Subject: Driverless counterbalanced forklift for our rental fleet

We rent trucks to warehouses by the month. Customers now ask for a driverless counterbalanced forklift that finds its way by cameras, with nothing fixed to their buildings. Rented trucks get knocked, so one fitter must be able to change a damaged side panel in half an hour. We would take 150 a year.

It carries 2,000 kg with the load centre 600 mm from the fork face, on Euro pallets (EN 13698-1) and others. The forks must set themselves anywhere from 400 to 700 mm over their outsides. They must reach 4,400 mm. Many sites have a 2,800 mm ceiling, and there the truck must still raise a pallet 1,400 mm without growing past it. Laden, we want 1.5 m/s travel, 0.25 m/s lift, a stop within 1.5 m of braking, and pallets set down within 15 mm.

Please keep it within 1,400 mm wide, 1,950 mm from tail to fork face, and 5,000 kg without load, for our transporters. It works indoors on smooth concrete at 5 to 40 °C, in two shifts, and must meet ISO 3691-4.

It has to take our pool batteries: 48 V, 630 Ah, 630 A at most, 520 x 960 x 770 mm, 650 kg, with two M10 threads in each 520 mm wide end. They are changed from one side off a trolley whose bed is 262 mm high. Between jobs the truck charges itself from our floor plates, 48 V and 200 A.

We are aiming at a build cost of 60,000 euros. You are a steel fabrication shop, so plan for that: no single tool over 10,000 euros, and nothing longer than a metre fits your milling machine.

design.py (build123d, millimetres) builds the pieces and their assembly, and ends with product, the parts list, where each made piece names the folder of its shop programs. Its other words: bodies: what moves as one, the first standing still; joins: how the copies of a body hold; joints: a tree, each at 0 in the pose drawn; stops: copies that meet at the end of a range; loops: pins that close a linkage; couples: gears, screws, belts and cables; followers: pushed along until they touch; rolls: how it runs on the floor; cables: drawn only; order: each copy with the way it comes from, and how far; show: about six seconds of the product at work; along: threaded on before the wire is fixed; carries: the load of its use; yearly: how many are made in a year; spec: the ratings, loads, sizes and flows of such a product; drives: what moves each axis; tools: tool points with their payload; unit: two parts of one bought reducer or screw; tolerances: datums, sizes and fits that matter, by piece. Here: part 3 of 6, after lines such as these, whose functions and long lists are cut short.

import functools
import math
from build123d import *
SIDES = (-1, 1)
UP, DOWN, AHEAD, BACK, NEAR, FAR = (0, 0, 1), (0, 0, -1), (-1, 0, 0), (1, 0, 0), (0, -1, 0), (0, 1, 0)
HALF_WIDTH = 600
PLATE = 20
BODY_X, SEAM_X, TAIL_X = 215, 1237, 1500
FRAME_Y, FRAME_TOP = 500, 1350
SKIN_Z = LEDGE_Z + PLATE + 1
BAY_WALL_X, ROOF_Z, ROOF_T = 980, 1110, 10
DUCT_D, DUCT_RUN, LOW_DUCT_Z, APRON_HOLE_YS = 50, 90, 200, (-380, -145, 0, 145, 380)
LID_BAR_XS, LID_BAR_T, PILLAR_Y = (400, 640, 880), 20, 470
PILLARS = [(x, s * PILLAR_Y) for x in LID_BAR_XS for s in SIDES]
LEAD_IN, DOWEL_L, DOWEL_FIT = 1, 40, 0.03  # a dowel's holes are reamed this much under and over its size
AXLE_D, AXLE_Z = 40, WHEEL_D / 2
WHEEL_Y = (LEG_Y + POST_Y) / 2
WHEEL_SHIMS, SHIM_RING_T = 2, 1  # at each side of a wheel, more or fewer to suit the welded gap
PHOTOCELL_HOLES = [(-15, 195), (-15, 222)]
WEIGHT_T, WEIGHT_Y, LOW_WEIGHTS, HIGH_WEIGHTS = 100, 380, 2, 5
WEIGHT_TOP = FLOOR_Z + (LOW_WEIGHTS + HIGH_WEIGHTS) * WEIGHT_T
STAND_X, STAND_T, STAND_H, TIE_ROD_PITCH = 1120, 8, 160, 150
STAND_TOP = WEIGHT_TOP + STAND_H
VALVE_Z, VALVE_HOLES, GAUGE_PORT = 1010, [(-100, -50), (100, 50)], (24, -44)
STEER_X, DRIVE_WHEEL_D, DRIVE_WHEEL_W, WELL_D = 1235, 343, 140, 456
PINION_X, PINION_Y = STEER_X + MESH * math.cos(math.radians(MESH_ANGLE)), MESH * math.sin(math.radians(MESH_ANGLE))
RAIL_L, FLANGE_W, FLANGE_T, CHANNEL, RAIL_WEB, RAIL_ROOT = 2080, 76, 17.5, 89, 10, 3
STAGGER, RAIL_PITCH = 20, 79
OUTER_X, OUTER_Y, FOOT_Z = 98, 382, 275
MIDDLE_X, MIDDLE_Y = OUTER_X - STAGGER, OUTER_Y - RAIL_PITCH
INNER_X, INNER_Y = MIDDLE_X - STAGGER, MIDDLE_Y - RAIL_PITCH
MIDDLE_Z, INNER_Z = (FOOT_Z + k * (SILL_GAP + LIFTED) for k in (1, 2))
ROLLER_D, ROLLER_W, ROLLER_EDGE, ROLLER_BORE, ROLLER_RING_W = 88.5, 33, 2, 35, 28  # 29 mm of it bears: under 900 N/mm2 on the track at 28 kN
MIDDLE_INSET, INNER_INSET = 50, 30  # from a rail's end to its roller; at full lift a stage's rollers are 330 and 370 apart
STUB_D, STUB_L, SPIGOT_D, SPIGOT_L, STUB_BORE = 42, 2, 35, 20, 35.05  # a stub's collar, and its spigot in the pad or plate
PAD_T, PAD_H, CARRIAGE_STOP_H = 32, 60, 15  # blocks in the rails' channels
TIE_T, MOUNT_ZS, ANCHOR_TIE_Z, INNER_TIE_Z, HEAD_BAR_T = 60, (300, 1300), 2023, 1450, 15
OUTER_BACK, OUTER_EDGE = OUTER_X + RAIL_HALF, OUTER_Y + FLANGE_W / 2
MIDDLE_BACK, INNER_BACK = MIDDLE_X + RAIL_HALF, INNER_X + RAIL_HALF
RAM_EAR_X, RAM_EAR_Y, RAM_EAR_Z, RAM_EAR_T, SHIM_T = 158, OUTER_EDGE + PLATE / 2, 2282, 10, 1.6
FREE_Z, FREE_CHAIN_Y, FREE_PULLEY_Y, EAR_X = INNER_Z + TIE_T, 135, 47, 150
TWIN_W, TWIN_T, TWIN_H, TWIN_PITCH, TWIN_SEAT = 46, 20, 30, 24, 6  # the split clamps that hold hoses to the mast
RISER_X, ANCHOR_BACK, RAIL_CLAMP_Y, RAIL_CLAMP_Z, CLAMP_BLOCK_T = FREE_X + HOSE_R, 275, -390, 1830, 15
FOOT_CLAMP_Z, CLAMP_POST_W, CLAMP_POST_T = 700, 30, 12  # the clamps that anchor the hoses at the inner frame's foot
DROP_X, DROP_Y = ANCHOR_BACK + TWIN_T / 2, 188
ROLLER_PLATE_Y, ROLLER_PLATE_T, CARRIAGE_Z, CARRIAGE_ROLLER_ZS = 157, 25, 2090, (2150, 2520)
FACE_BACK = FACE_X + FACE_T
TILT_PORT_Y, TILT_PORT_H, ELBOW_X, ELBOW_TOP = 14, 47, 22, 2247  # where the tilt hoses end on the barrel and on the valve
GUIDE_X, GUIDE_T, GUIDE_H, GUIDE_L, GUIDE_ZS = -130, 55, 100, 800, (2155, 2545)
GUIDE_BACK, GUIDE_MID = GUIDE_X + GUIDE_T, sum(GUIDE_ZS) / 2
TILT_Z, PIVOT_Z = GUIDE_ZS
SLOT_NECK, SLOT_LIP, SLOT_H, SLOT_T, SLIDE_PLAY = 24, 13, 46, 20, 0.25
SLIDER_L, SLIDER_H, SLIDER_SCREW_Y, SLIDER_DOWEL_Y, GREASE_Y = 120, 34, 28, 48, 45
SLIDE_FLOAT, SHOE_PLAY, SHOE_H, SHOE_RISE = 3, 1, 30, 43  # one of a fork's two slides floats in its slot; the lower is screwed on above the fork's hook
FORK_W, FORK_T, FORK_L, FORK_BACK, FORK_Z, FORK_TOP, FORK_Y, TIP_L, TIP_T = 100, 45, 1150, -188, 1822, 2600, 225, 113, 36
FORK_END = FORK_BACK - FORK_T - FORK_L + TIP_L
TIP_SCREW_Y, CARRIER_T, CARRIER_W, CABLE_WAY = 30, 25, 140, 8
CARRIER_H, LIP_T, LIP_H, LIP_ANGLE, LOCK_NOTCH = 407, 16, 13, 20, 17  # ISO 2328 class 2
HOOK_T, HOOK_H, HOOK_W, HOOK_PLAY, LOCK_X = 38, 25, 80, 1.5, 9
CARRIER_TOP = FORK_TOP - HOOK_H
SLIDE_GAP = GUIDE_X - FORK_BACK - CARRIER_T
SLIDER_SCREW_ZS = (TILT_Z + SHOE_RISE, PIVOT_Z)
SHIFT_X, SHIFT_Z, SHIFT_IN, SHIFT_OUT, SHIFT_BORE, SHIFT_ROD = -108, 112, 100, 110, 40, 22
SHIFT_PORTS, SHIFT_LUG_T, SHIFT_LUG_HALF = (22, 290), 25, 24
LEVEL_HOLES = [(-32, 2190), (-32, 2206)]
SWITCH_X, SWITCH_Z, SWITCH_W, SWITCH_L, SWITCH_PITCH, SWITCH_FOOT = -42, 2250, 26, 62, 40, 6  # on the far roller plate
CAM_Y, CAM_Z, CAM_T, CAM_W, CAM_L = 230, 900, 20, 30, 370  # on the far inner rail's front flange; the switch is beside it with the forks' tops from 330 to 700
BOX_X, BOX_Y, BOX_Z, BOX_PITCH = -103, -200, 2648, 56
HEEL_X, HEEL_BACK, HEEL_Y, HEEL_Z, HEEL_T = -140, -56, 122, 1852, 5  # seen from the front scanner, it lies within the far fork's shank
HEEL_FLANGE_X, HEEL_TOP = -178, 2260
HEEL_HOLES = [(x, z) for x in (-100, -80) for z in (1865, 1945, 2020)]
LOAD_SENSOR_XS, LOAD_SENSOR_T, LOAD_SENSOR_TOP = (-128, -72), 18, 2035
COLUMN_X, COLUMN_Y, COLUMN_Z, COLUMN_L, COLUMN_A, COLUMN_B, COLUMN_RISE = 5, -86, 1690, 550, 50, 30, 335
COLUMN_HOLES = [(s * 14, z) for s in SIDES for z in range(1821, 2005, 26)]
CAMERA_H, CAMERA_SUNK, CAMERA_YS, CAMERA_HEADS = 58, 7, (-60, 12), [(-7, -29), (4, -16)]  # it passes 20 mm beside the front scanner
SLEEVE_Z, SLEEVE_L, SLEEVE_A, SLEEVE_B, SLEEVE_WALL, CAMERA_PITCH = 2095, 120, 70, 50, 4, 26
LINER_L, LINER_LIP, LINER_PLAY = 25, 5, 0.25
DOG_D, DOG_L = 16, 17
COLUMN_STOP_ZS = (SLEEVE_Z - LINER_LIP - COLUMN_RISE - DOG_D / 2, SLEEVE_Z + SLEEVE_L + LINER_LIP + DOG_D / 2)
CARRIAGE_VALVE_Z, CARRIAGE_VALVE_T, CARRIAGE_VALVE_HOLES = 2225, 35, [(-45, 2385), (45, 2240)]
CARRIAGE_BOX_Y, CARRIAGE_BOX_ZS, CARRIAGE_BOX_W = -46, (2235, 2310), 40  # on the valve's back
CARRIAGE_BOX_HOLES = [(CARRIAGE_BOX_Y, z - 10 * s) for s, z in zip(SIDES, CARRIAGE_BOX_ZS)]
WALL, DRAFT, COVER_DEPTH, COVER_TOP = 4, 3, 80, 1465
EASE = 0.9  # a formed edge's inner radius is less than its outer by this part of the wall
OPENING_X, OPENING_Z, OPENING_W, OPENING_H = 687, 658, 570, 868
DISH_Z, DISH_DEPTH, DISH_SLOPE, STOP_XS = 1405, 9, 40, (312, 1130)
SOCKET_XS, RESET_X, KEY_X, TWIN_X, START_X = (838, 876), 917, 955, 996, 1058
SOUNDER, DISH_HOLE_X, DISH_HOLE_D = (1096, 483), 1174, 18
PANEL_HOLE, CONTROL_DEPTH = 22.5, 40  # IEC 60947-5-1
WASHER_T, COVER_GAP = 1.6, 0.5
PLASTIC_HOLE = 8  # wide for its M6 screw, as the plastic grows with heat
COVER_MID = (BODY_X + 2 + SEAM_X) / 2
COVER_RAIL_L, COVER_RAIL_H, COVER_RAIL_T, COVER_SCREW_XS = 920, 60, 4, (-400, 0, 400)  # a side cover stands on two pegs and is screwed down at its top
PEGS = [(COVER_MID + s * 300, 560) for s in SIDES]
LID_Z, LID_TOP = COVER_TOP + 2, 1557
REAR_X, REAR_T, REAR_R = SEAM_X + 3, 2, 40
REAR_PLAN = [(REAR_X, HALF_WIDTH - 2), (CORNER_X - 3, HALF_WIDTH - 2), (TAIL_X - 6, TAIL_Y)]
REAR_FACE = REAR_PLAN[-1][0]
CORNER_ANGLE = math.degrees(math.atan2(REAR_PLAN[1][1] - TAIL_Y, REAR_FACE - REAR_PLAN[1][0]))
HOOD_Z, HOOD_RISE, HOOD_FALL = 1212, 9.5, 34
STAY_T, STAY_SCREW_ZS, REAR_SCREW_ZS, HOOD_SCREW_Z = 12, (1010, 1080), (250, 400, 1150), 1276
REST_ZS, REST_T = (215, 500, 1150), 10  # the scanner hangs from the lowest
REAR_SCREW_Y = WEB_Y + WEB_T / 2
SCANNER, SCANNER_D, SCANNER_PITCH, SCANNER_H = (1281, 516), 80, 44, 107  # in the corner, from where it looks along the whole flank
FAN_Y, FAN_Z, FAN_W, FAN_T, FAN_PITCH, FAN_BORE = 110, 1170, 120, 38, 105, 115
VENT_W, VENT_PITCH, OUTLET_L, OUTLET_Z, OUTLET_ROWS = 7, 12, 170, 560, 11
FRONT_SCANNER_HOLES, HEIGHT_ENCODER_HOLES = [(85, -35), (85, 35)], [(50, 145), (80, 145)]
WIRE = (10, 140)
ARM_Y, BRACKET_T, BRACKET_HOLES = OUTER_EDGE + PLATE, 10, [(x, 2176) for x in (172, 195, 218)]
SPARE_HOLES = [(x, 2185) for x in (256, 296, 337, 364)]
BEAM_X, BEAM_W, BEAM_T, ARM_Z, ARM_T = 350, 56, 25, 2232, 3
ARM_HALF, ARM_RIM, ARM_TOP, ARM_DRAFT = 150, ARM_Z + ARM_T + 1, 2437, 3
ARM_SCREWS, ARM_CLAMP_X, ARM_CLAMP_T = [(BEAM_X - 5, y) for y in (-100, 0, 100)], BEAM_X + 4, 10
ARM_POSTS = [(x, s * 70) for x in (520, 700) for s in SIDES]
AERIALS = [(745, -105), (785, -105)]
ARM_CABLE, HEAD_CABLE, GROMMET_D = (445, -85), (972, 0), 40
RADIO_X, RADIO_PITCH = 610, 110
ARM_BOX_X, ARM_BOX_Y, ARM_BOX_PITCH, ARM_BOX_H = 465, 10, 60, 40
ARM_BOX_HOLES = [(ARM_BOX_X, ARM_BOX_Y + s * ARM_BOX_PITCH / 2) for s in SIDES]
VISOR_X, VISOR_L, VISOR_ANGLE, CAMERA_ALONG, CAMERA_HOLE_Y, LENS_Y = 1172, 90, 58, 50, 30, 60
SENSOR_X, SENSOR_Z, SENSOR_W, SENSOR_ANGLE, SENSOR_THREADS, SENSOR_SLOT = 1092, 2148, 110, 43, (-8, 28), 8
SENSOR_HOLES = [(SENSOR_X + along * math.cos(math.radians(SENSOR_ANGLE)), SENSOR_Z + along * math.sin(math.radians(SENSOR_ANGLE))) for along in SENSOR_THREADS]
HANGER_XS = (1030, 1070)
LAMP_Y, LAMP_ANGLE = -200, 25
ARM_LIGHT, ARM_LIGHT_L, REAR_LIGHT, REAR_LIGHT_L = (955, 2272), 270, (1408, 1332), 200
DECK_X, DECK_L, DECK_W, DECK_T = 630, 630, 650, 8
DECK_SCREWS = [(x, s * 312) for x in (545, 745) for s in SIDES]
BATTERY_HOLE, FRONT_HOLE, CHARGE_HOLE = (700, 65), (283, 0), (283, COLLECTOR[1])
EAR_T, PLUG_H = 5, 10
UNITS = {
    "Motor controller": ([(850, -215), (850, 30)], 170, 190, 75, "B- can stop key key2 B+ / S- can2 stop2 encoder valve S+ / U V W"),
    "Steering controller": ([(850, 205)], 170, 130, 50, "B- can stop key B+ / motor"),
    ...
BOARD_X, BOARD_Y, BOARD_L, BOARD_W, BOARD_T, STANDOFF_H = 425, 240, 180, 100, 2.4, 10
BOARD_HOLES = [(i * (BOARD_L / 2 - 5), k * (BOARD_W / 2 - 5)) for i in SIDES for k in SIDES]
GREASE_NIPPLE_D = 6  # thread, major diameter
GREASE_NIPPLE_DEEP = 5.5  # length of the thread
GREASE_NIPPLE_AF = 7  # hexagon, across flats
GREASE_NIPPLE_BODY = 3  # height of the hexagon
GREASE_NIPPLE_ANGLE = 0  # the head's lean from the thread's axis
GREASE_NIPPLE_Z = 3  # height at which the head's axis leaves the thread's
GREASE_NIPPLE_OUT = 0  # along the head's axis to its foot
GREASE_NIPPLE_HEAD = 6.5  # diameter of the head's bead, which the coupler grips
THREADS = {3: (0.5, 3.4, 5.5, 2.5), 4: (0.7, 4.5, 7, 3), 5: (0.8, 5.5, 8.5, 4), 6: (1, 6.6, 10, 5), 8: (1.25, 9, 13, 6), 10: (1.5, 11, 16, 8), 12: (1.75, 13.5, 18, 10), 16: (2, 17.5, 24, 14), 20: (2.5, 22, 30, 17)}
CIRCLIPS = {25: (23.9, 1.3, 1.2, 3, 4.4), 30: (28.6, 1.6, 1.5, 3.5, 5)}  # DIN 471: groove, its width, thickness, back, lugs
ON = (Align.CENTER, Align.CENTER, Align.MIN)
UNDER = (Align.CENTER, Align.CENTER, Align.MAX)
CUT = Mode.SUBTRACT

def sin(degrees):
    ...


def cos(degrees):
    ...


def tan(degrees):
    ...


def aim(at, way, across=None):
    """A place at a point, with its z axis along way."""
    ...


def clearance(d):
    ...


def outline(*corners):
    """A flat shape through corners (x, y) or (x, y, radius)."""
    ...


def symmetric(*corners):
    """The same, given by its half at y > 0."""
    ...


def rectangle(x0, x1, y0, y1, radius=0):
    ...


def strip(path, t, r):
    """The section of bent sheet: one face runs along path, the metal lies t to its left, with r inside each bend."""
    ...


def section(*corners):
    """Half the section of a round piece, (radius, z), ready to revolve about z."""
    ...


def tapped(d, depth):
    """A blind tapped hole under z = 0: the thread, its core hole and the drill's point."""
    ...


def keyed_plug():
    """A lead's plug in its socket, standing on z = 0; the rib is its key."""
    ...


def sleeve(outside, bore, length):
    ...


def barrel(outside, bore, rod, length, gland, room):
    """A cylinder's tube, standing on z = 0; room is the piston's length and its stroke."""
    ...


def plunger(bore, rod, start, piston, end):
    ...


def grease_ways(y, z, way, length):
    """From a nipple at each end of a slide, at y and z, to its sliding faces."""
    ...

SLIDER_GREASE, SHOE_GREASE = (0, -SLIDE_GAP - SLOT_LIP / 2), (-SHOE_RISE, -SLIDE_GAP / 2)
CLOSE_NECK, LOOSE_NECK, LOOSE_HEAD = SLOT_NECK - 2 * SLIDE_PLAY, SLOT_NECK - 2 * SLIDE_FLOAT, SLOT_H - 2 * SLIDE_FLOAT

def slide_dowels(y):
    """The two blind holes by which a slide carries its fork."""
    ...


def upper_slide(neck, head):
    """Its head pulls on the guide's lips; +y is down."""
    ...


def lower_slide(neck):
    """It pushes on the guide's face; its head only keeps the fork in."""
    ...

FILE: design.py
# A fork is guided by the slide next to its cylinder, 83 mm from the rod: the far fork above, the near fork below.
# Its other slide is loose in the slot by more than the welded frame strays.

def make_fork_slider():
    with BuildPart() as slider:
        add(upper_slide(CLOSE_NECK, SLOT_H - 2))
        add(slide_dowels(0), mode=CUT)
    return slider.part


def make_fork_shoe():
    with BuildPart() as shoe:
        add(lower_slide(LOOSE_NECK))
        add(grease_ways(*SHOE_GREASE, DOWN, SLIDE_GAP), mode=CUT)
    return shoe.part


def make_floating_slider():
    return upper_slide(LOOSE_NECK, LOOSE_HEAD)


def make_guiding_shoe():
    with BuildPart() as shoe:
        add(lower_slide(CLOSE_NECK))
        add(slide_dowels(-SHOE_RISE), mode=CUT)
        add(grease_ways(*SLIDER_GREASE, FAR, SLOT_NECK), mode=CUT)
    return shoe.part


def make_grease_nipple_nipple():
    lean = math.radians(GREASE_NIPPLE_ANGLE)
    along = (math.sin(lean), 0, math.cos(lean))
    with BuildPart() as nipple:
        Cylinder(GREASE_NIPPLE_D / 2, GREASE_NIPPLE_DEEP, align=(Align.CENTER, Align.CENTER, Align.MAX))
        chamfer(nipple.edges().group_by(Axis.Z)[0], 0.6)
        with BuildSketch():
            RegularPolygon(GREASE_NIPPLE_AF / 2, 6, major_radius=False, rotation=30)  # a flat faces +x
        extrude(amount=GREASE_NIPPLE_BODY)
        with BuildSketch(Plane(origin=(0, 0, GREASE_NIPPLE_Z), x_dir=(along[2], 0, -along[0]), z_dir=(0, -1, 0))):  # half the head
            f = GREASE_NIPPLE_OUT
            Polygon((0, 0), (3, 0), (3, f), (2.45, f + 1.4), (2.45, f + 2.8), (GREASE_NIPPLE_HEAD / 2, f + 3.8), (GREASE_NIPPLE_HEAD / 2, f + 4.9), (1.6, f + 7.5), (0, f + 7.5), align=None)
        revolve(axis=Axis((0, 0, GREASE_NIPPLE_Z), along))
        with Locations(Plane(origin=(0, 0, GREASE_NIPPLE_Z), x_dir=(along[2], 0, -along[0]), z_dir=along).offset(GREASE_NIPPLE_OUT + 7.5)):
            Cylinder(1, 1, mode=Mode.SUBTRACT)
            with Locations((0, 0, -0.9)):
                Sphere(0.9)  # the ball that closes it
        with Locations((0, 0, -GREASE_NIPPLE_DEEP)):
            Cylinder(1.25, GREASE_NIPPLE_DEEP + GREASE_NIPPLE_Z, align=(Align.CENTER, Align.CENTER, Align.MIN), mode=Mode.SUBTRACT)
    return nipple.part


def make_end_plate():
    between, back, room = (PIVOT_Z - TILT_Z - GUIDE_H) / 2, -13, SHIFT_LUG_HALF + 3
    with BuildPart() as plate:  # the notch lets the fork's lug pass
        extrude(symmetric((GUIDE_X, between), (GUIDE_BACK, between), (GUIDE_BACK, 220), (back - 22, 220), (back, 198)), PLATE)
        extrude(outline((GUIDE_X, -SHIFT_Z - room), (SHIFT_X + room, -SHIFT_Z - room, 12), (SHIFT_X + room, room - SHIFT_Z, 12), (GUIDE_X, room + 8 - SHIFT_Z)), PLATE, mode=CUT)
        with Locations((SHIFT_X, 0)):
            Hole(8 / 2)
        with Locations((SHIFT_X, SHIFT_Z)):
            Hole(clearance(16))
        with Locations(*[(x, z - GUIDE_MID) for x, z in LEVEL_HOLES]):
            Hole(4 / 2)
    return plate.part


LIP_RAMP = 16  # the length of a lip's sloping back


def make_fork_carrier():
    """Its upper and lower edge are those of an ISO 2328 class 2 carriage."""
    low = CARRIER_TOP - CARRIER_H
    with BuildPart() as plate:
        extrude(rectangle(-CARRIER_W / 2, CARRIER_W / 2, low, CARRIER_TOP), CARRIER_T)
        for edge, s in ((low, -1), (CARRIER_TOP, 1)):
            with Locations(Location((0, edge, LIP_T), (-s * LIP_ANGLE, 0, 0))):
                Box(CARRIER_W, 2 * LIP_RAMP, CARRIER_T, align=ON, mode=CUT)
        extrude(rectangle(-LOCK_NOTCH / 2, LOCK_NOTCH / 2, CARRIER_TOP - LIP_H, CARRIER_TOP), CARRIER_T, mode=CUT)
        with Locations(*[aim((s * SLIDER_SCREW_Y, z, 0), DOWN) for s in SIDES for z in SLIDER_SCREW_ZS]):
            CounterSinkHole(clearance(12), 27.5 / 2, counter_sink_angle=90)
        with Locations(*[(s * SLIDER_DOWEL_Y, z) for s in SIDES for z in SLIDER_SCREW_ZS]):  # the far fork uses the upper two, the near fork the lower
            Hole((10 - DOWEL_FIT) / 2)
    return plate.part


def make_shift_lug():
    with BuildPart() as plate:
        extrude(symmetric((FORK_BACK + CARRIER_T - SHIFT_X, SHIFT_LUG_HALF), (SHIFT_LUG_HALF, SHIFT_LUG_HALF, 15)), SHIFT_LUG_T)
        Hole(clearance(16))
    return plate.part


SHIFT_ROD_END, SHIFT_STUD_L = GUIDE_L / 2 - PLATE + FORK_Y - SHIFT_LUG_T / 2, SHIFT_LUG_T + 20


def make_shift_barrel():
    with BuildPart() as ram:
        add(barrel(SHIFT_BORE + 10, SHIFT_BORE, SHIFT_ROD, 330, 45, SHIFT_IN + SHIFT_OUT + 26))
        Cylinder(16 / 2, 26, align=ON, mode=CUT)
        with Locations(*[aim((22, 0, z), BACK) for z in SHIFT_PORTS]):
            Cylinder(8, 12, align=ON)
    return ram.part


def make_shift_rod():
    with BuildPart() as rod:
        add(plunger(SHIFT_BORE, SHIFT_ROD, 330 - 45 - 26 - SHIFT_OUT, 26, SHIFT_ROD_END))
        with Locations((0, 0, SHIFT_ROD_END)):
            Cylinder(16 / 2, SHIFT_STUD_L, align=ON)
    return rod.part


def fork_hook(edge, s, heel):
    """Reaches behind the carrier's upper (s = 1) or lower lip."""
    throat, tooth = FORK_BACK + LIP_T + 0.5, LIP_H - 1
    return outline((FORK_BACK, edge), (throat, edge), (throat + tooth * tan(LIP_ANGLE), edge - s * tooth), (FORK_BACK + HOOK_T, edge - s * tooth, 2), (FORK_BACK + HOOK_T, edge + s * HOOK_H, 10), (FORK_BACK, edge + s * heel))


TIP_Z, WAY_X, WAY_R = FORK_Z + FORK_T - TIP_T / 2, FORK_BACK - FORK_T / 2, 40


def make_fork():
    face, top, half = FORK_BACK - FORK_T, FORK_Z + FORK_T, CABLE_WAY / 2
    with BuildPart() as fork:  # no hole crosses the shank; the tip's lead is potted in a groove milled in one flank, on the neutral axis
        extrude(outline((FORK_END, top - TIP_T), (FORK_END + 400, FORK_Z), (FORK_BACK, FORK_Z, 55), (FORK_BACK, FORK_TOP), (face, FORK_TOP, 10), (face, top, 20), (FORK_END, top)), FORK_W / 2, both=True)
        extrude(fork_hook(CARRIER_TOP, 1, HOOK_H), HOOK_W / 2, both=True)
        extrude(fork_hook(CARRIER_TOP - CARRIER_H - HOOK_PLAY, -1, 2.5 * HOOK_H), HOOK_W / 2, both=True)
        extrude(Plane.XY.offset(-FORK_W / 2) * strip([(FORK_END, TIP_Z - half), (WAY_X + half, TIP_Z - half), (WAY_X + half, FORK_TOP)], CABLE_WAY, WAY_R - half), CABLE_WAY, dir=UP, mode=CUT)
        with Locations(aim((FORK_BACK + LOCK_X, FORK_TOP, 0), FAR)):
            Cylinder(16 / 2, HOOK_H + LIP_H, align=UNDER, mode=CUT)
        with Locations(*[aim((FORK_END, TIP_Z, s * TIP_SCREW_Y), AHEAD) for s in SIDES]):
            add(tapped(8, 18), mode=CUT)
    return fork.part


def make_fork_tip():
    with BuildPart() as tip:
        extrude(Plane.XZ * outline((0, -TIP_T / 2), (0, TIP_T / 2), (-TIP_L, TIP_T / 2, 5), (-TIP_L, -8, 5), (-60, -TIP_T / 2)), FORK_W / 2, both=True)
        with Locations(*[aim((-TIP_L, s * TIP_SCREW_Y, 0), AHEAD) for s in SIDES]):
            CounterBoreHole(clearance(8), 7.5, TIP_L - 15)
        with Locations((-TIP_L, 0, 5)):
            Box(6, 26, 12, mode=CUT)
    return tip.part

def make_heel_bracket():
    """Hangs from the far carrier's inner edge and shifts with it, so that the front scanner's view between the forks stays open."""
    front, under, nipple = HEEL_FLANGE_X - 1, TILT_Z - GUIDE_H / 2 - 7, TILT_Z + SHOE_RISE
    notch = [(HEEL_X, nipple - 10), (HEEL_X - 19, nipple - 10, 5), (HEEL_X - 19, nipple + 10, 5), (HEEL_X, nipple + 10)]  # for the grease gun
    with BuildPart() as bracket:
        extrude(Plane.XY.offset(HEEL_Z) * strip([(HEEL_FLANGE_X, FORK_Y - CARRIER_W / 2), (HEEL_FLANGE_X, HEEL_Y), (HEEL_BACK, HEEL_Y)], HEEL_T, 6), HEEL_TOP - HEEL_Z, dir=UP)
        extrude(Plane.XZ * outline((HEEL_X, HEEL_Z, 5), (HEEL_BACK, HEEL_Z, 5), (HEEL_BACK, 2050), (HEEL_BACK - 34, under), (HEEL_X, under, 5), *notch, (HEEL_X, HEEL_TOP), (front, HEEL_TOP), (front, 2060), (HEEL_X - 20, 2060), (HEEL_X, 2030)), FORK_Y, both=True, mode=Mode.INTERSECT)
        with Locations(*[aim((x, HEEL_Y, z), NEAR) for x, z in HEEL_HOLES]):
            Hole(clearance(4), 2 * HEEL_T)
    return bracket.part


def make_load_sensor():
    wall = HEEL_Y + HEEL_T
    with BuildPart() as sensor:
        extrude(Plane.XY.offset(HEEL_Z + 5) * rectangle(*LOAD_SENSOR_XS, wall, wall + LOAD_SENSOR_T, 2), LOAD_SENSOR_TOP - HEEL_Z - 5)
        with Locations(aim((LOAD_SENSOR_XS[0], wall + LOAD_SENSOR_T / 2, 1900), AHEAD)):
            Cylinder(6, 4, align=ON)
        with Locations(*[aim((x, wall, z), NEAR) for x, z in HEEL_HOLES]):
            Cylinder(4 / 2, 10, align=UNDER, mode=CUT)
    return sensor.part


def make_box_post():
    with BuildPart() as plate:
        extrude(outline((-40, PIVOT_Z + GUIDE_H / 2 - BOX_Z), (40, PIVOT_Z + GUIDE_H / 2 - BOX_Z), (40, 38, 5), (-40, 38, 5)), 8)
        with GridLocations(BOX_PITCH, 1, 2, 1):
            Hole(5 / 2)
    return plate.part


def make_junction_box():
    with BuildPart() as box:
        extrude(rectangle(-38, 38, -36, 36, 6), 28)
        with GridLocations(BOX_PITCH, 1, 2, 1):
            Hole(clearance(5))
    return box.part


def make_level_sensor():
    with BuildPart() as sensor:
        extrude(rectangle(-42, 20, 2182, 2214, 3), 14)
        with Locations(*LEVEL_HOLES):
            Hole(clearance(4))
    return sensor.part


def make_height_switch():
    """Its face looks back at the cam, 4 mm away, while the forks are clear of the front scanner's view and low enough for full speed; without the cam, the nearest steel is 24 mm off."""
    with BuildPart() as switch:
        Box(SWITCH_PITCH + 16, SWITCH_W, SWITCH_FOOT, align=ON)
        Box(SWITCH_W, SWITCH_W, SWITCH_L, align=ON)
        with Locations(aim((0, SWITCH_W / 2, CAM_Y - ROLLER_PLATE_Y - ROLLER_PLATE_T), FAR)):
            Cylinder(11, 1, align=ON)
        with GridLocations(SWITCH_PITCH, 1, 2, 1):
            Hole(clearance(5))
    return switch.part


def make_carriage_valve():
    with BuildPart() as block:  # three solenoid sections: tilt and the two forks
        extrude(rectangle(-62, 62, CARRIAGE_VALVE_Z, 2400), CARRIAGE_VALVE_T)
        with Locations((0, 2350, CARRIAGE_VALVE_T)), GridLocations(26, 44, 3, 2):
            Cylinder(11, 16, align=ON)
        with Locations(*[(s * TILT_PORT_Y, ELBOW_TOP, CARRIAGE_VALVE_T) for s in SIDES]):
            Box(14, 20, ELBOW_X + 7 - FACE_BACK - CARRIAGE_VALVE_T, align=(Align.CENTER, Align.MAX, Align.MIN))  # the tilt hoses' elbows
        with Locations(*CARRIAGE_VALVE_HOLES):
            Cylinder(8 / 2, 20, align=ON, mode=CUT)
        with Locations(*[(y, z, CARRIAGE_VALVE_T) for y, z in CARRIAGE_BOX_HOLES]):
            Cylinder(4 / 2, 12, align=UNDER, mode=CUT)
    return block.part


def make_carriage_box():
    with BuildPart() as box:
        extrude(rectangle(CARRIAGE_BOX_Y - CARRIAGE_BOX_W / 2, CARRIAGE_BOX_Y + CARRIAGE_BOX_W / 2, *CARRIAGE_BOX_ZS, 4), CARRIAGE_BOX_W)
        with Locations(*CARRIAGE_BOX_HOLES):
            Hole(clearance(4))
    return box.part


def make_camera_sleeve():
    with BuildPart() as tube:
        with BuildSketch():
            RectangleRounded(SLEEVE_A, SLEEVE_B, 2 * SLEEVE_WALL)
            RectangleRounded(SLEEVE_A - 2 * SLEEVE_WALL, SLEEVE_B - 2 * SLEEVE_WALL, SLEEVE_WALL, mode=CUT)
        extrude(amount=SLEEVE_L)
    return tube.part


def make_sleeve_liner():
    """Guides the column. It is loose in the raw tube, clear of its corners and seam, and is glued in with the column through it."""
    a, b = COLUMN_A + 2 * LINER_PLAY, COLUMN_B + 2 * LINER_PLAY
    with BuildPart() as liner:
        with BuildSketch():
            RectangleRounded(SLEEVE_A - 2 * SLEEVE_WALL - 1, SLEEVE_B - 2 * SLEEVE_WALL - 1, 1.5 * SLEEVE_WALL)
            with GridLocations(1, SLEEVE_B - 2 * SLEEVE_WALL, 1, 2):
                Rectangle(20, 5, mode=CUT)
        extrude(amount=-LINER_L)
        with BuildSketch():
            RectangleRounded(SLEEVE_A - 1, SLEEVE_B - 1, 2 * SLEEVE_WALL)
        extrude(amount=LINER_LIP)
        Box(a, b, 4 * LINER_L, mode=CUT)
        chamfer(liner.faces().sort_by(Axis.Z)[-1].inner_wires()[0].edges(), LEAD_IN)
    return liner.part


def make_camera_column():
    with BuildPart() as bar:
        Box(COLUMN_A, COLUMN_B, COLUMN_L, align=ON)
        with Locations(*[aim((COLUMN_A / 2, 0, z - COLUMN_Z), BACK) for z in COLUMN_STOP_ZS], *[aim((s * CAMERA_PITCH / 2, 0, 0), DOWN) for s in SIDES]):
            add(tapped(6, 17), mode=CUT)
        with Locations(*[aim((x, 0, z - COLUMN_Z), FAR) for x, z in COLUMN_HOLES]):
            Hole(clearance(6))
    return bar.part


def make_column_dog():
    """Stops the column in its sleeve; as the forks come down, the lower one lands on the mast sill and keeps the camera above the front scanner's beam."""
    return sleeve(DOG_D, 2 * clearance(6), DOG_L)


def make_pallet_camera():
    with BuildPart() as camera:
        extrude(rectangle(-71, 21, *CAMERA_YS, 6), -CAMERA_H)
        with Locations(*[aim((-71, sum(CAMERA_YS) / 2 + s * 18, -30), AHEAD) for s in SIDES]):
            Cylinder(10, 5, align=ON)
        with Locations(*[aim((x, CAMERA_YS[0], z), NEAR) for x, z in CAMERA_HEADS]):  # the screw heads of its side lid
            add(screw(BUTTON, 6, 8))
        with Locations(*[aim((s * CAMERA_PITCH / 2, 0, -CAMERA_H), DOWN) for s in SIDES]):
            CounterBoreHole(clearance(6), 11 / 2, CAMERA_SUNK)
    return camera.part


# ---------------------------------------------------------------- covers
# A form is a cover's outer body; with wall it is the room inside, and past draws it on beyond the rim.

def side_form(wall=0.0, past=0.0):
    """Drawn in x and z, rising outward from the side frame."""
    flare, top, lip = past * tan(DRAFT), COVER_DEPTH - wall, wall * tan((90 - DISH_SLOPE) / 2)
    with BuildPart() as form:
        edge = wall - flare
        extrude(Plane.XY.offset(-past) * rectangle(BODY_X + 2 + edge, SEAM_X - edge, SKIN_Z + edge, COVER_TOP - edge, 19 - edge), top + past, taper=DRAFT)
        with BuildSketch(Plane.XY.offset(top)):
            with Locations((OPENING_X, OPENING_Z)):
                RectangleRounded(OPENING_W + 2 * wall, OPENING_H + 2 * wall, 22 + wall)
        extrude(amount=-top - past, taper=DRAFT, mode=CUT)
        fillet(form.faces().sort_by(Axis.Z)[-1].edges(), 12 - EASE * wall)
        with BuildSketch(Plane.XY.offset(top)) as dish:  # the dished control strip, wider at each stop button
            for x0, x1, width in ((*STOP_XS, 64), (STOP_XS[0], STOP_XS[0] + 6, 74), (STOP_XS[1] - 4, STOP_XS[1] + 14, 74)):
                with Locations(((x0 + x1) / 2, DISH_Z)):
                    SlotCenterToCenter(x1 - x0, width + 2 * lip)
            fillet([v for v in dish.vertices() if abs(abs(v.Y - DISH_Z) - 64 / 2 - lip) < 0.01], 40 - lip)
        extrude(amount=-DISH_DEPTH, taper=DISH_SLOPE, mode=CUT)
        fillet(max(form.faces().sort_by(Axis.Z)[-1].inner_wires(), key=lambda wire: wire.center().Y).edges(), 12 - EASE * wall)
    return form.part


def side_cover(holes):
    with BuildPart() as cover:
        add(side_form(past=-COVER_GAP))
        add(side_form(WALL, 1), mode=CUT)
        with Locations(*holes):
            Hole(PANEL_HOLE / 2)
        with Locations(*[aim((x, SKIN_Z, y - FRAME_Y - PLATE), NEAR) for x, y in PEGS]):
            Hole(11 / 2, 4 * WALL)
    return cover.part


def make_control_cover():
    with BuildPart() as cover:
        add(side_cover([*[(x, DISH_Z) for x in (*STOP_XS, *SOCKET_XS, RESET_X, KEY_X, TWIN_X, START_X)], SOUNDER]))
        with Locations((DISH_HOLE_X, DISH_Z)):
            Hole(DISH_HOLE_D / 2)
    return cover.part


def make_side_cover():
    with BuildPart() as cover:  # the far side
        add(side_cover([(x, DISH_Z) for x in STOP_XS]))
        mirror(about=Plane.YZ, mode=Mode.REPLACE)
    return cover.part


def make_cover_rail():
    """Bonded along the inside of a side cover; it lies on the side frame's top edge."""
    skin, top = PLATE + COVER_DEPTH - WALL, COVER_RAIL_T
    with BuildPart() as rail:
        extrude(Plane.YZ * strip([(skin, top - COVER_RAIL_H), (skin, top), (0, top)], COVER_RAIL_T, 6), COVER_RAIL_L / 2, both=True)
        with Locations(*[(x, PLATE / 2) for x in COVER_SCREW_XS]):
            Hole(PLASTIC_HOLE / 2)
    return rail.part


def make_hood_post():
    with BuildPart() as bar:
        Cylinder(12.5, ARM_TOP - WALL - ARM_Z - ARM_T, align=ON)
        with Locations(aim((0, 0, 0), DOWN)):
            add(tapped(8, 20), mode=CUT)
    return bar.part


def facet(at, normal, wall):
    """A cover's face, moved in by wall; the cover lies below it."""
    return Plane(origin=at, z_dir=normal).offset(-wall)


def top_form(wall=0.0, past=0.0):
    with BuildPart() as form:
        extrude(Plane.XY.offset(LID_Z - past - 40) * rectangle(100, 1500, -700, 700), LID_TOP - wall - LID_Z + past + 40)
        for at, normal in (((BODY_X + 2, 0, LID_Z), (-cos(3), 0, sin(3))), ((SEAM_X, 0, LID_Z), (sin(43), 0, cos(43))), *[((0, s * (HALF_WIDTH - 2), LID_Z), (0, s * cos(21), sin(21))) for s in SIDES]):
            split(bisect_by=facet(at, normal, wall), keep=Keep.BOTTOM)
        fillet(form.faces().sort_by(Axis.Z)[-1].edges().filter_by(Axis.X), 45 - wall)
        fillet([e for face in (form.faces().sort_by(Axis.X)[0], form.faces().sort_by(Axis.X)[-1]) for e in face.edges() if e.center().Z > LID_Z - past - 39], 16 - EASE * wall)
        split(bisect_by=Plane.XY.offset(LID_Z - past))
    return form.part


def make_top_cover():
    with BuildPart() as cover:
        add(top_form())
        add(top_form(WALL, 1), mode=CUT)
        with Locations(*PILLARS):
            Hole(PLASTIC_HOLE / 2, 2 * LID_TOP)
    return cover.part


def make_lid_bar():
    with BuildPart() as bar:
        Box(30, 2 * PILLAR_Y + 40, LID_BAR_T, align=UNDER)
        with GridLocations(1, 2 * PILLAR_Y, 1, 2):
            Hole(clearance(8))
    return bar.part


def hood_form(wall=0.0, past=0.0):
    _, (corner, side), (tail, tail_y) = REAR_PLAN
    start = REAR_X - past - 30
    with BuildPart() as form:
        extrude(Plane.XY.offset(1100) * symmetric((start, side - wall + (corner - start) * tan(1)), (corner - wall * tan(CORNER_ANGLE / 2), side - wall, REAR_R - wall), (tail - wall, tail_y - wall * tan(45 - CORNER_ANGLE / 2), REAR_R - wall)), 500)
        split(bisect_by=facet((REAR_X, 0, COVER_TOP), (sin(HOOD_FALL), 0, cos(HOOD_FALL)), wall), keep=Keep.BOTTOM)
        split(bisect_by=facet((REAR_X, 0, HOOD_Z), (sin(HOOD_RISE), 0, -cos(HOOD_RISE)), wall), keep=Keep.BOTTOM)
        fillet([e for e in form.edges() if e.center().X > start + 1 and abs(e.tangent_at(0.5).Z) < 0.9], 8 - EASE * wall)
        split(bisect_by=Plane.YZ.offset(REAR_X - past))
    return form.part


def rear_light(s):
    """On the hood's corner face, along its sloping edge."""
    (corner, side), (x, z) = REAR_PLAN[1], REAR_LIGHT
    return aim((x, s * (side - (x - corner) * tan(CORNER_ANGLE)), z), (sin(CORNER_ANGLE), s * cos(CORNER_ANGLE), 0), (1, -s * tan(CORNER_ANGLE), -tan(HOOD_FALL)))


def make_rear_hood():
    with BuildPart() as hood:
        add(hood_form())
        add(hood_form(WALL, 1), mode=CUT)
        with Locations(*[aim((REAR_FACE, s * REAR_SCREW_Y, HOOD_SCREW_Z), BACK) for s in SIDES]):
            Hole(PLASTIC_HOLE / 2, 2 * WALL)
        with Locations(*[rear_light(s) for s in SIDES]):
            Hole(6 / 2, 2 * WALL)
    return hood.part


def make_rear_cover():
    corner, side = REAR_PLAN[1]
    with BuildPart() as cover:
        extrude(Plane.XY.offset(SKIN_Z) * strip([*[(x, -y) for x, y in REAR_PLAN], *REAR_PLAN[::-1]], REAR_T, REAR_R - REAR_T), 1200)
        split(bisect_by=facet((REAR_X, 0, HOOD_Z - 4), (-sin(HOOD_RISE), 0, cos(HOOD_RISE)), 0), keep=Keep.BOTTOM)
        split(bisect_by=Plane.XY.offset(HOOD_Z - 4 + (REAR_FACE - 2 * REAR_T - REAR_X) * tan(HOOD_RISE)), keep=Keep.BOTTOM)
        with Locations(*[aim((REAR_FACE, s * REAR_SCREW_Y, z), BACK) for s in SIDES for z in REAR_SCREW_ZS]):
            Hole(clearance(6), 2 * REAR_T)
        for s in SIDES:  # an arch beside each scanner
            with BuildSketch(Plane((1375, s * (side - (1375 - corner) * tan(CORNER_ANGLE)), SKIN_Z), UP, (sin(CORNER_ANGLE), s * cos(CORNER_ANGLE), 0))):
                SlotOverall(90, 36)
            extrude(amount=2 * REAR_T, both=True, mode=CUT)
        with BuildSketch(Plane.YZ.offset(REAR_FACE)):  # the air's way in, before the fans, and its way out, beside the traction motor
            for y in (-FAN_Y, FAN_Y):
                for z in range(-4 * VENT_PITCH, 5 * VENT_PITCH, VENT_PITCH):
                    with Locations((y, FAN_Z + z)):
                        SlotOverall(2 * math.sqrt((FAN_BORE / 2) ** 2 - z ** 2), VENT_W)
                with Locations((y, FAN_Z)), GridLocations(FAN_PITCH, FAN_PITCH, 2, 2):
                    Circle(clearance(4))
                with Locations((y, OUTLET_Z)), GridLocations(1, VENT_PITCH, 1, OUTLET_ROWS):
                    SlotOverall(OUTLET_L, VENT_W)
        extrude(amount=-REAR_T, mode=CUT)
    return cover.part


def make_fan():
    with BuildPart() as fan:  # blows toward -z, over the controllers; its rotor is drawn as one with its frame
        extrude(rectangle(-FAN_W / 2, FAN_W / 2, -FAN_W / 2, FAN_W / 2, 6), -FAN_T)
        Hole(FAN_BORE / 2)
        with Locations((0, 0, -FAN_T)):
            Cylinder(24, FAN_T - 4, align=ON)
            with PolarLocations(FAN_BORE / 4 + 1, 4, 45):
                Box(FAN_BORE / 2, 6, 4, align=ON)
        with PolarLocations(38, 7), Locations(Location((0, 0, 2 - FAN_T / 2), (40, 0, 0))):
            Box(32, 26, 2)
        with GridLocations(FAN_PITCH, FAN_PITCH, 2, 2):
            Cylinder(4 / 2, 12, align=UNDER, mode=CUT)
    return fan.part


# ---------------------------------------------------------------- sensor arm

def arm_form(wall=0.0, past=0.0):
    low = ARM_RIM - past - 30
    with BuildPart() as form:
        extrude(Plane.XY.offset(low) * rectangle(200, 1300, -200, 200), ARM_TOP - wall - low)
        for at, lean in (((316, ARM_RIM), -88), ((422, ARM_TOP), -38), ((794, ARM_TOP), 26), ((1176, ARM_RIM), 55)):
            split(bisect_by=facet((at[0], 0, at[1]), (sin(lean), 0, cos(lean)), wall), keep=Keep.BOTTOM)
        for s in SIDES:
            split(bisect_by=facet((0, s * ARM_HALF, ARM_RIM), (0, s * cos(ARM_DRAFT), sin(ARM_DRAFT)), wall), keep=Keep.BOTTOM)
        fillet([e for e in form.edges().filter_by(Axis.Y) if e.center().Z > low + 1], 25 - wall)
        fillet([e for e in form.edges() if e.center().Z > low + 1 and abs(e.center().Y) > 100], 9 - wall)
        split(bisect_by=Plane.XY.offset(ARM_RIM - past))
    return form.part


def arm_light(s):
    x, z = ARM_LIGHT
    return aim((x, s * (ARM_HALF - (z - ARM_RIM) * tan(ARM_DRAFT)), z), (0, s * cos(ARM_DRAFT), sin(ARM_DRAFT)), BACK) * Rot(0, 0, 3 * s)


def make_arm_hood():
    with BuildPart() as hood:
        add(arm_form())
        add(arm_form(WALL, 1), mode=CUT)
        with Locations(*[arm_light(s) for s in SIDES]):
            Hole(6 / 2, 2 * WALL)
    return hood.part


def on_visor(y, depth=0.0):
    """A place on the outer face of the visor, or depth behind it."""
    return aim((VISOR_X + CAMERA_ALONG * cos(VISOR_ANGLE), y, ARM_Z + ARM_T - CAMERA_ALONG * sin(VISOR_ANGLE)), (sin(VISOR_ANGLE), 0, cos(VISOR_ANGLE)), FAR) * Pos(0, 0, -depth)


def make_arm_floor():
    half, top, start, end = ARM_HALF - 12, ARM_Z + ARM_T, 330, 1040
    high, low = ARM_Z + 60, ARM_Z + 32  # its flanges are deepest at the root
    with BuildPart() as floor:
        extrude(Plane.YZ.offset(start) * strip([(-half, high), (-half, ARM_Z), (half, ARM_Z), (half, high)], ARM_T, 4), end - start)
        extrude(Plane.XZ * outline((450, high), (900, low), (end, low), (end, high)), half, both=True, mode=CUT)
        extrude(Plane.XZ * strip([(VISOR_X + VISOR_L * cos(VISOR_ANGLE), top - VISOR_L * sin(VISOR_ANGLE)), (VISOR_X, top), (end, top)], ARM_T, 4), half - 16, both=True)
        with Locations((0, 0, top)):
            with Locations(*ARM_SCREWS, *ARM_POSTS):
                Hole(clearance(8), 2 * ARM_T)
            with Locations(*AERIALS):
                Hole(clearance(10), 2 * ARM_T)
            with Locations(*[(x, 0) for x in HANGER_XS], *[(RADIO_X + s * RADIO_PITCH / 2, 0) for s in SIDES], *ARM_BOX_HOLES):
                Hole(clearance(5), 2 * ARM_T)
            with Locations(ARM_CABLE, HEAD_CABLE):
                Hole(GROMMET_D / 2, 2 * ARM_T)
        with Locations(*[on_visor(s * CAMERA_HOLE_Y) for s in SIDES]):
            Hole(clearance(5), 2 * ARM_T)
        with Locations(*[on_visor(s * LENS_Y) for s in SIDES]):
            Hole(14, 2 * ARM_T)
    return floor.part


def make_arm_clamp():
    """Holds the floor down on the beam, out to its flanges."""
    with BuildPart() as bar:
        Box(50, 260, ARM_CLAMP_T, align=ON)
        with Locations(*[(x - ARM_CLAMP_X, y) for x, y in ARM_SCREWS]):
            Hole(clearance(8))
    return bar.part


def make_sensor_hanger():
    half = SENSOR_W / 2 + ARM_T
    with BuildPart() as hanger:
        extrude(Plane.YZ.offset(990) * strip([(half, 2100), (half, ARM_Z), (-half, ARM_Z), (-half, 2100)], ARM_T, 4), 150)
        extrude(Plane.XZ * outline((1000, ARM_Z + 1), (1000, ARM_Z - 28), (SENSOR_X - 14, SENSOR_Z - 36, 8), (SENSOR_X + 38, SENSOR_Z + 12, 8), (1100, ARM_Z - 28), (1100, ARM_Z + 1)), half + 1, both=True, mode=Mode.INTERSECT)
        with Locations(*[(x, 0, ARM_Z) for x in HANGER_XS]):
            Hole(clearance(5), 2 * ARM_T)
        with BuildSketch(Plane.XZ):  # the slot sets the curtain's pitch, by 6 degrees either way
            with Locations(SENSOR_HOLES[0]):
                Circle(clearance(5))
            with Locations(SENSOR_HOLES[1]):
                SlotCenterToCenter(SENSOR_SLOT, 2 * clearance(5), rotation=SENSOR_ANGLE + 90)
        extrude(amount=half + 1, both=True, mode=CUT)
    return hanger.part


def make_arm_bracket():
    front, back = OUTER_BACK - FLANGE_T, BEAM_X + BEAM_W / 2 + 3
    with BuildPart() as plate:
        extrude(outline((front, 2161, 3), (back, 2168, 3), (back, ARM_Z + 7, 3), (322, ARM_Z + 7), (front, 2190, 3)), BRACKET_T)
        with Locations(*BRACKET_HOLES):
            Hole(clearance(8))
        with Locations(*SPARE_HOLES):
            Hole(clearance(6))
    return plate.part


def make_arm_beam():
    with BuildPart() as bar:
        Box(BEAM_W, 2 * ARM_Y, BEAM_T, align=UNDER)
        with Locations(*[(x - BEAM_X, y) for x, y in ARM_SCREWS]):
            Hole(8 / 2)
        with Locations((0, LAMP_Y)):
            Hole(clearance(8))
    return bar.part


def make_sensor_head():
    """Its beam turns about x, behind the round window: a curtain that slopes down toward +x, clears the tail by 250 mm and meets the floor 1.5 m beyond it."""
    with BuildPart() as head:
        extrude(Plane.YZ.offset(-22) * rectangle(-SENSOR_W / 2, SENSOR_W / 2, -50, 50, 12), 70)
        with Locations(aim((-22, 0, 0), AHEAD)):
            Cone(44, 49, 26, align=ON)
            with Locations((0, 0, 26)):
                Cylinder(50, 4, align=ON)
        with Locations(*[aim((x, s * SENSOR_W / 2, 0), (0, s, 0)) for x in SENSOR_THREADS for s in SIDES]):
            Cylinder(5 / 2, 12, align=UNDER, mode=CUT)
        with Locations((-10, 8, 50)):
            add(keyed_plug())
    return head.part


def make_navigation_camera():
    with BuildPart() as camera:  # looks out through the visor, along the aisle and 32 degrees up
        extrude(rectangle(-85, 85, -22, 22, 8), -34)
        with GridLocations(2 * LENS_Y, 1, 2, 1):
            Cylinder(11, 1, align=UNDER, mode=CUT)
        with GridLocations(2 * CAMERA_HOLE_Y, 1, 2, 1):
            Cylinder(5 / 2, 12, align=UNDER, mode=CUT)
    return camera.part


def make_aerial():
    with BuildPart() as aerial:
        revolve(section((0, 16), (5, 16), (5, 0), (11, 0), (11, -5), (6.5, -16), (6, -150, 4), (0, -150)), Axis.Z)
    return aerial.part


def make_radio():
    with BuildPart() as radio:
        extrude(rectangle(-70, 70, -48, 48, 6), 42)
        with GridLocations(RADIO_PITCH, 1, 2, 1):
            Cylinder(5 / 2, 12, align=ON, mode=CUT)
    return radio.part


def make_arm_box():
    with BuildPart() as box:
        extrude(rectangle(-35, 35, -45, 45, 6), ARM_BOX_H)
        with GridLocations(1, ARM_BOX_PITCH, 1, 2):
            Cylinder(5 / 2, 12, align=ON, mode=CUT)
    return box.part


def make_spot_lamp():
    with BuildPart() as lamp:  # its beam passes over the lid, and meets the floor 3.4 m beyond the tail
        Cylinder(14, 50, align=UNDER)
        with Locations(aim((0, 0, -32), FAR)):
            Cylinder(12, 44)  # the swivel's clamp
        with Locations(aim((20, 0, -82), (cos(LAMP_ANGLE), 0, -sin(LAMP_ANGLE)))):
            Cylinder(44, 62)
            with Locations((0, 0, 26)):
                Cylinder(48, 12)
        Cylinder(8 / 2, 20, align=UNDER, mode=CUT)
    return lamp.part


def light_strip(length):
    with BuildPart() as light:
        with BuildSketch():
            SlotOverall(length, 12)
        extrude(amount=3)
    return light.part


def make_arm_light():
    return light_strip(ARM_LIGHT_L)


def make_rear_light():
    return light_strip(REAR_LIGHT_L)


# ---------------------------------------------------------------- controls, sensors and electrics

def panel_head(*face):
    """A one-piece 22 mm control: its threaded neck and its M12 plug behind z = 0, and face, the half section of what shows."""
    with BuildPart() as head:
        revolve(section((0, -CONTROL_DEPTH), (8.5, -CONTROL_DEPTH), (8.5, -30), (10, -30), (10, -18), (11, -18), (11, 0), *face), Axis.Z)
    return head.part


def make_stop_button():
    return panel_head((14, 0), (14, 14), (20, 16), (20, 24, 2), (12, 29), (0, 30))


def make_stop_collar():
    with BuildPart() as collar:
        revolve(section((11.15, 0), (28, 0), (30, 2), (29, 10, 2), (22, 10), (21, 2), (11.15, 2)), Axis.Z)
    return collar.part


def make_push_button():
    return panel_head((15, 0), (14, 10), (11.5, 10), (11.5, 12, 1), (0, 12))


def make_service_socket():
    return panel_head((14.5, 0), (14.5, 12, 2), (0, 12))


def make_key_switch():
    with BuildPart() as switch:
        add(panel_head((15, 0), (14, 9), (9.5, 9), (9.5, 11), (0, 11)))
        with Locations((0, 0, 11)):
            Box(2, 9, 8, mode=CUT)
    return switch.part


def make_twin_button():
    with BuildPart() as button:
        add(panel_head((14, 0), (14, 2), (0, 2)))
        with BuildSketch():
            SlotOverall(46, 30, rotation=90)
        extrude(amount=10)
        with Locations((0, 0, 10)), GridLocations(1, 23, 1, 2):
            Cylinder(9.5, 3, align=ON)
    return button.part


def make_sounder():
    with BuildPart() as sounder:
        add(panel_head((36, 0), (35, 7, 2), (24, 9), (0, 9)))
        with Locations((0, 0, 9)):
            Cylinder(6, 5, align=UNDER, mode=CUT)
            with PolarLocations(16, 8):
                Box(16, 3.5, 5, align=UNDER, mode=CUT)
    return sounder.part


def make_ring_nut():
    with BuildPart() as nut:
        Cylinder(15, 8, align=UNDER)
        with PolarLocations(15, 8):
            Box(3, 3, 8, align=UNDER, mode=CUT)
        Hole(22 / 2)
    return nut.part


def grommet(d, t, run=0):
    """Lines a hole, or a slot of that run, in a plate from z = 0 to t; it is pushed in from above."""
    with BuildPart() as liner:
        for z, width, height, taper, mode in ((0, d, t, 0, Mode.ADD), (t, d + 6, 3, 0, Mode.ADD), (0, d + 3, -4, 30, Mode.ADD), (-4, d - 7, t + 7, 0, CUT)):
            with BuildSketch(Plane.XY.offset(z)):
                if run:
                    SlotCenterToCenter(run, width)
                else:
                    Circle(width / 2)
            extrude(amount=height, taper=taper, mode=mode)
    return liner.part


def make_grommet():
    return grommet(GROMMET_D, ARM_T)


def make_roof_grommet():
    return grommet(DUCT_D, ROOF_T)


def make_wall_grommet():
    return grommet(DUCT_D, PLATE)


def make_slot_grommet():
    return grommet(DUCT_D, PLATE, DUCT_RUN)


def make_rear_scanner():
    with BuildPart() as scanner:  # hangs head down, so that its beam runs in the slot above the skirt
        revolve(section((0, 0), (SCANNER_D / 2, 0, 2), (SCANNER_D / 2, -62), (SCANNER_D / 2 - 5, -SCANNER_H), (0, -SCANNER_H)), Axis.Z)
        with GridLocations(SCANNER_PITCH, 1, 2, 1):
            Cylinder(6 / 2, 12, align=UNDER, mode=CUT)
        with Locations(aim((0, 1 - SCANNER_D / 2, -30), NEAR)):
            add(keyed_plug())
    return scanner.part


def make_front_scanner():
    with BuildPart() as scanner:
        extrude(rectangle(10, 118, -54, 54, 14), -85)
        with Locations((62, 0, -85)):
            Cone(38, 48, 50, align=UNDER)
        with Locations(*FRONT_SCANNER_HOLES):
            Cylinder(6 / 2, 14, align=UNDER, mode=CUT)
    return scanner.part


def make_height_encoder():
    with BuildPart() as encoder:
        extrude(rectangle(-5, 95, 120, 170, 5), -95)
        with Locations(aim((45, 170, -50), FAR)):
            Cylinder(29, 40, align=ON)
        with Locations(WIRE):
            Cylinder(6, 12, align=ON)
        with Locations(*HEIGHT_ENCODER_HOLES):
            Cylinder(6 / 2, 14, align=UNDER, mode=CUT)
    return encoder.part


def make_leg_photocell():
    with BuildPart() as photocell:
        extrude(rectangle(-45, -7, 185, 232, 4), 18)
        with Locations(*PHOTOCELL_HOLES):
            Hole(clearance(4))
    return photocell.part


def make_reflector():
    with BuildPart() as reflector:
        extrude(rectangle(-15, 15, -22, 22, 3), 3)
    return reflector.part


def unit_screws(name):
    _, length, width, *_ = UNITS[name]
    return [(s * (length / 2 - 8), s * (width / 2 - 12)) for s in SIDES]


def unit_terminals(name):
    """Where each lead ends, by its label."""
    _, _, width, height, labels = UNITS[name]
    rows = [row.split() for row in labels.split("/")]
    pitch = 48 if len(rows) == 2 else 24
    return {label: (pitch * (i - (len(rows) - 1) / 2), width * ((k + 0.5) / len(row) - 0.5), height + PLUG_H) for i, row in enumerate(rows) for k, label in enumerate(row)}


def make_unit(name):
    """A bought electrical unit: a finned or plain case on a plate with two ears, and its studs and plugs on top."""
    _, length, width, height, labels = UNITS[name]
    terminals = unit_terminals(name)
    with BuildPart() as unit:
        extrude(rectangle(-length / 2, length / 2, -width / 2, width / 2, 4), EAR_T)
        extrude(rectangle(17 - length / 2, length / 2 - 17, -width / 2, width / 2, 4), height)
        if length > 160:
            with Locations(*[(s * x, 0, height) for s in SIDES for x in range(50 if "/" in labels else 24, length // 2 - 22, 12)]):
                Box(6, width, 16, mode=CUT)
        for label, (x, y, _) in terminals.items():
            with Locations((x, y, height)):
                if label.isupper():
                    Cylinder(10, PLUG_H, align=ON)
                else:
                    add(keyed_plug())
        with Locations(*unit_screws(name)):
            Hole(clearance(5))
    return unit.part


def make_electrical_plate():
    with BuildPart() as plate:
        extrude(rectangle(DECK_X - DECK_L / 2, DECK_X + DECK_L / 2, -DECK_W / 2, DECK_W / 2, 10), DECK_T)
        with Locations(BATTERY_HOLE):
            Hole(35)
        with Locations(*DECK_SCREWS):
            Hole(clearance(8))
        with Locations(*[(x + dx, y + dy) for name, (spots, *_) in UNITS.items() for x, y in spots for dx, dy in unit_screws(name)]):
            Hole(5 / 2)
        with Locations(*[(BOARD_X + x, BOARD_Y + y) for x, y in BOARD_HOLES]):
            Hole(3 / 2)
    return plate.part


def make_output_board():
    with BuildPart() as board:
        extrude(rectangle(-BOARD_L / 2, BOARD_L / 2, -BOARD_W / 2, BOARD_W / 2), BOARD_T)
        with Locations(*BOARD_HOLES):
            Hole(3.2 / 2)
    return board.part


# ---------------------------------------------------------------- standard parts

def hexagon(across):
    with BuildSketch() as shape:
        RegularPolygon(across / 2, 6, major_radius=False)
    return shape.sketch


@functools.cache
def screw(standard, d, length):
    _, _, head, key = THREADS[d]
    tip = [(0, -length), (d / 2 - 0.1 * min(d, 6), -length), (d / 2, 0.1 * min(d, 6) - length)]
    top, socket, crown = {
        "ISO4762": (d, key, [(d / 2, 0), (head / 2, 0), (head / 2, 0.9 * d), (head / 2 - 0.1 * d, d)]),
        "ISO7380": (0.55 * d, THREADS[max(k for k in THREADS if k < max(d, 4))][3], [(d / 2, 0), (0.875 * d, 0), (0.875 * d, 0.1 * d), (0.7 * d, 0.36 * d), (0.4 * d, 0.55 * d)]),
        "ISO10642": (0, THREADS[max(k for k in THREADS if k < max(d, 4))][3], [(d / 2, -0.62 * d), (1.12 * d, 0)]),
        "ISO4026": (0, d / 2, [(d / 2, 0)]),
        "ROD": (0, 0, [(d / 2, 0)]),
    }[standard]
    with BuildPart() as bolt:
        revolve(section(*tip, *crown, (0, top)), Axis.Z)
        if socket:
            extrude(Plane.XY.offset(top) * hexagon(socket), -0.45 * d if standard != "ISO7380" else -0.35 * d, mode=CUT)
    return bolt.part


def make_screw(name):
    return screw(*SCREWS[name][0])


def make_dowel(d):
    with BuildPart() as dowel:
        Cylinder(d / 2, DOWEL_L, align=ON)
        chamfer(dowel.edges().filter_by(GeomType.CIRCLE), d / 10)
    return dowel.part


NUTS = {5: ("ISO7040", 8, 4.7, 1.5), 10: ("ISO4032", 16, 8.4, 0), 16: ("ISO4032", 24, 14.8, 0), 20: ("ISO7040", 30, 18, 6)}  # across flats, height, locking ring


def make_nut(d):
    _, across, height, ring = NUTS[d]
    with BuildPart() as nut:
        extrude(hexagon(across), height)
        if ring:
            with Locations((0, 0, height)):
                Cone(0.47 * across, 0.4 * across, ring, align=ON)
        Hole(d / 2)
    return nut.part


def make_washer(d):
    return sleeve(*{6: (20, 6.4, WASHER_T), 8: (16, 8.4, SHIM_T), 16: (30, 17, 3), 20: (37, 21, 3)}[d])


def make_circlip(d):
    groove, _, thickness, back, lugs = CIRCLIPS[d]
    inner, gap, wide = groove / 2, 4.2, 4
    across = (gap + wide) / 2
    with BuildPart() as clip:
        with BuildSketch() as flat:
            with Locations((0, 0.2 * back)):
                Circle(inner + 0.8 * back)
            with Locations(*[(s * across, -0.6 * inner) for s in SIDES]):
                Rectangle(wide, inner + lugs, align=(Align.CENTER, Align.MAX))
            Circle(inner + lugs, mode=Mode.INTERSECT)
            Circle(inner, mode=CUT)
            Rectangle(gap, inner + 2 * lugs, align=(Align.CENTER, Align.MAX), mode=CUT)
            fillet(flat.vertices(), 0.15 * back)
            with Locations(*[(s * across, -math.sqrt((inner + lugs - 2) ** 2 - across ** 2)) for s in SIDES]):
                Circle(1, mode=CUT)  # for the pliers
        extrude(amount=thickness)
    return clip.part


def make_standoff():
    with BuildPart() as standoff:
        extrude(hexagon(5.5), STANDOFF_H)
        Cylinder(3 / 2, 6, align=UNDER)
        with Locations((0, 0, STANDOFF_H)):
            Cylinder(3 / 2, 7, align=UNDER, mode=CUT)
    return standoff.part

# ---------------------------------------------------------------- where each copy stands

def lengthwise(y, t, x=0, z=0):
    """A plate drawn in x and z, from y to y + t on each side."""
    return [Pos(x, 0, z) * Plane.XZ.offset(offset).location for offset in (y, -y - t)]


def crosswise(x, y=0, z=0):
    return Pos(0, y, z) * Plane.YZ.offset(x).location


def flipped(z, t, y=0):
    """A level plate drawn for the far side, turned over for the near one."""
    return [Pos(0, -y, z + t) * Rot(180, 0, 0), Pos(0, y, z)]


def pair(x, y, z, way=UP):
    """A place on the far side and its mirror image, the near one first."""
    return [aim((x, s * y, z), (way[0], s * way[1], way[2]), UP if way[0] else BACK) for s in SIDES]


def pairs(spots, y, way):
    return [aim((x, s * y, z), (0, s * way[1], 0), BACK) for s in SIDES for x, z in spots]


def shifted(places, *offsets):
    return [place * Pos(0, 0, z) for place in places for z in offsets]


def clips(places, grip):
    return [place * Rot(turn, 0, 0) * Pos(0, 0, grip / 2 + 0.05) for place in places for turn in (0, 180)]


def both_forks(place):
    """What moves the far fork, and the same turned over for the near one."""
    return [Pos(0, 0, GUIDE_MID) * Rot(180, 0, 0) * Pos(0, 0, -GUIDE_MID) * place, place]


SKIN_Y = FRAME_Y + PLATE
DISH_Y = SKIN_Y + COVER_DEPTH - DISH_DEPTH
STEER = Pos(STEER_X, 0, 0)
PINION = Pos(PINION_X, PINION_Y, 0)
WHEELS = pair(0, WHEEL_Y, AXLE_Z, FAR)
STANDS = [Pos(STAND_X, s * WEIGHT_Y, WEIGHT_TOP) * Rot(0, 0, 90 - 90 * s) for s in SIDES]
PUMP, TANK = (Pos(STAND_X, s * WEIGHT_Y, STAND_TOP) for s in SIDES)
VALVE = crosswise(BAY_WALL_X + PLATE, 0, VALVE_Z)
SCANNERS = [Pos(SCANNER[0], s * SCANNER[1], REST_ZS[0]) * Rot(0, 0, 90 - 90 * s) for s in SIDES]
ROLLER_SEATS = [  # x of the rail that carries the roller and of the one that it runs in, then y and z on the web, and the way out
    (OUTER_X, MIDDLE_X, OUTER_Y - RAIL_WEB / 2, FOOT_Z + RAIL_L - MIDDLE_INSET, NEAR),
    (MIDDLE_X, OUTER_X, MIDDLE_Y + RAIL_WEB / 2, MIDDLE_Z + MIDDLE_INSET, FAR),
    (MIDDLE_X, INNER_X, MIDDLE_Y - RAIL_WEB / 2, MIDDLE_Z + RAIL_L - INNER_INSET, NEAR),
    (INNER_X, MIDDLE_X, INNER_Y + RAIL_WEB / 2, INNER_Z + INNER_INSET, FAR),
]
PADS = [aim((x, s * y, z), (0, s * way[1], 0), BACK if runs > x else AHEAD) for x, runs, y, z, way in ROLLER_SEATS for s in SIDES]
STUBS = [pad * Pos(STAGGER, 0, PAD_T) for pad in PADS] + [place for z in CARRIAGE_ROLLER_ZS for place in pair(INNER_X, ROLLER_PLATE_Y + ROLLER_PLATE_T, z, FAR)]
ROLLERS = shifted(STUBS, STUB_L)
THRUST_PADS = shifted(ROLLERS, ROLLER_RING_W + SHIM_RING_T)
CLAMP_BLOCKS = [aim((OUTER_BACK, RAIL_CLAMP_Y, RAIL_CLAMP_Z), BACK, UP), *pair(INNER_BACK, DROP_Y, FOOT_CLAMP_Z, BACK)]
TWIN_CLAMPS = [*pair(ANCHOR_BACK, DROP_Y, ANCHOR_TIE_Z + TIE_T / 2, BACK), *pair(RISER_X + TWIN_T / 2, FREE_PULLEY_Y, INNER_TIE_Z + TIE_T / 2, AHEAD),
               *shifted(CLAMP_BLOCKS, CLAMP_BLOCK_T), *pair(RISER_X + TWIN_T / 2, FREE_PULLEY_Y, FOOT_CLAMP_Z, AHEAD)]
SLIDERS, SHOES = ([aim((FORK_BACK + CARRIER_T, s * FORK_Y, z), AHEAD, FAR) for s in SIDES] for z in (PIVOT_Z, TILT_Z))
GREASED = [(SLIDERS[0], SLIDER_GREASE), (SHOES[0], SLIDER_GREASE), (SLIDERS[1], SLIDER_GREASE), (SHOES[1], SHOE_GREASE)]
VALVE_BACK = FACE_BACK + CARRIAGE_VALVE_T
COVER_RAILS = [Pos(COVER_MID, s * FRAME_Y, FRAME_TOP) * Rot(0, 0, 90 - 90 * s) for s in SIDES]
FANS = pair(REAR_FACE - REAR_T, FAN_Y, FAN_Z, BACK)
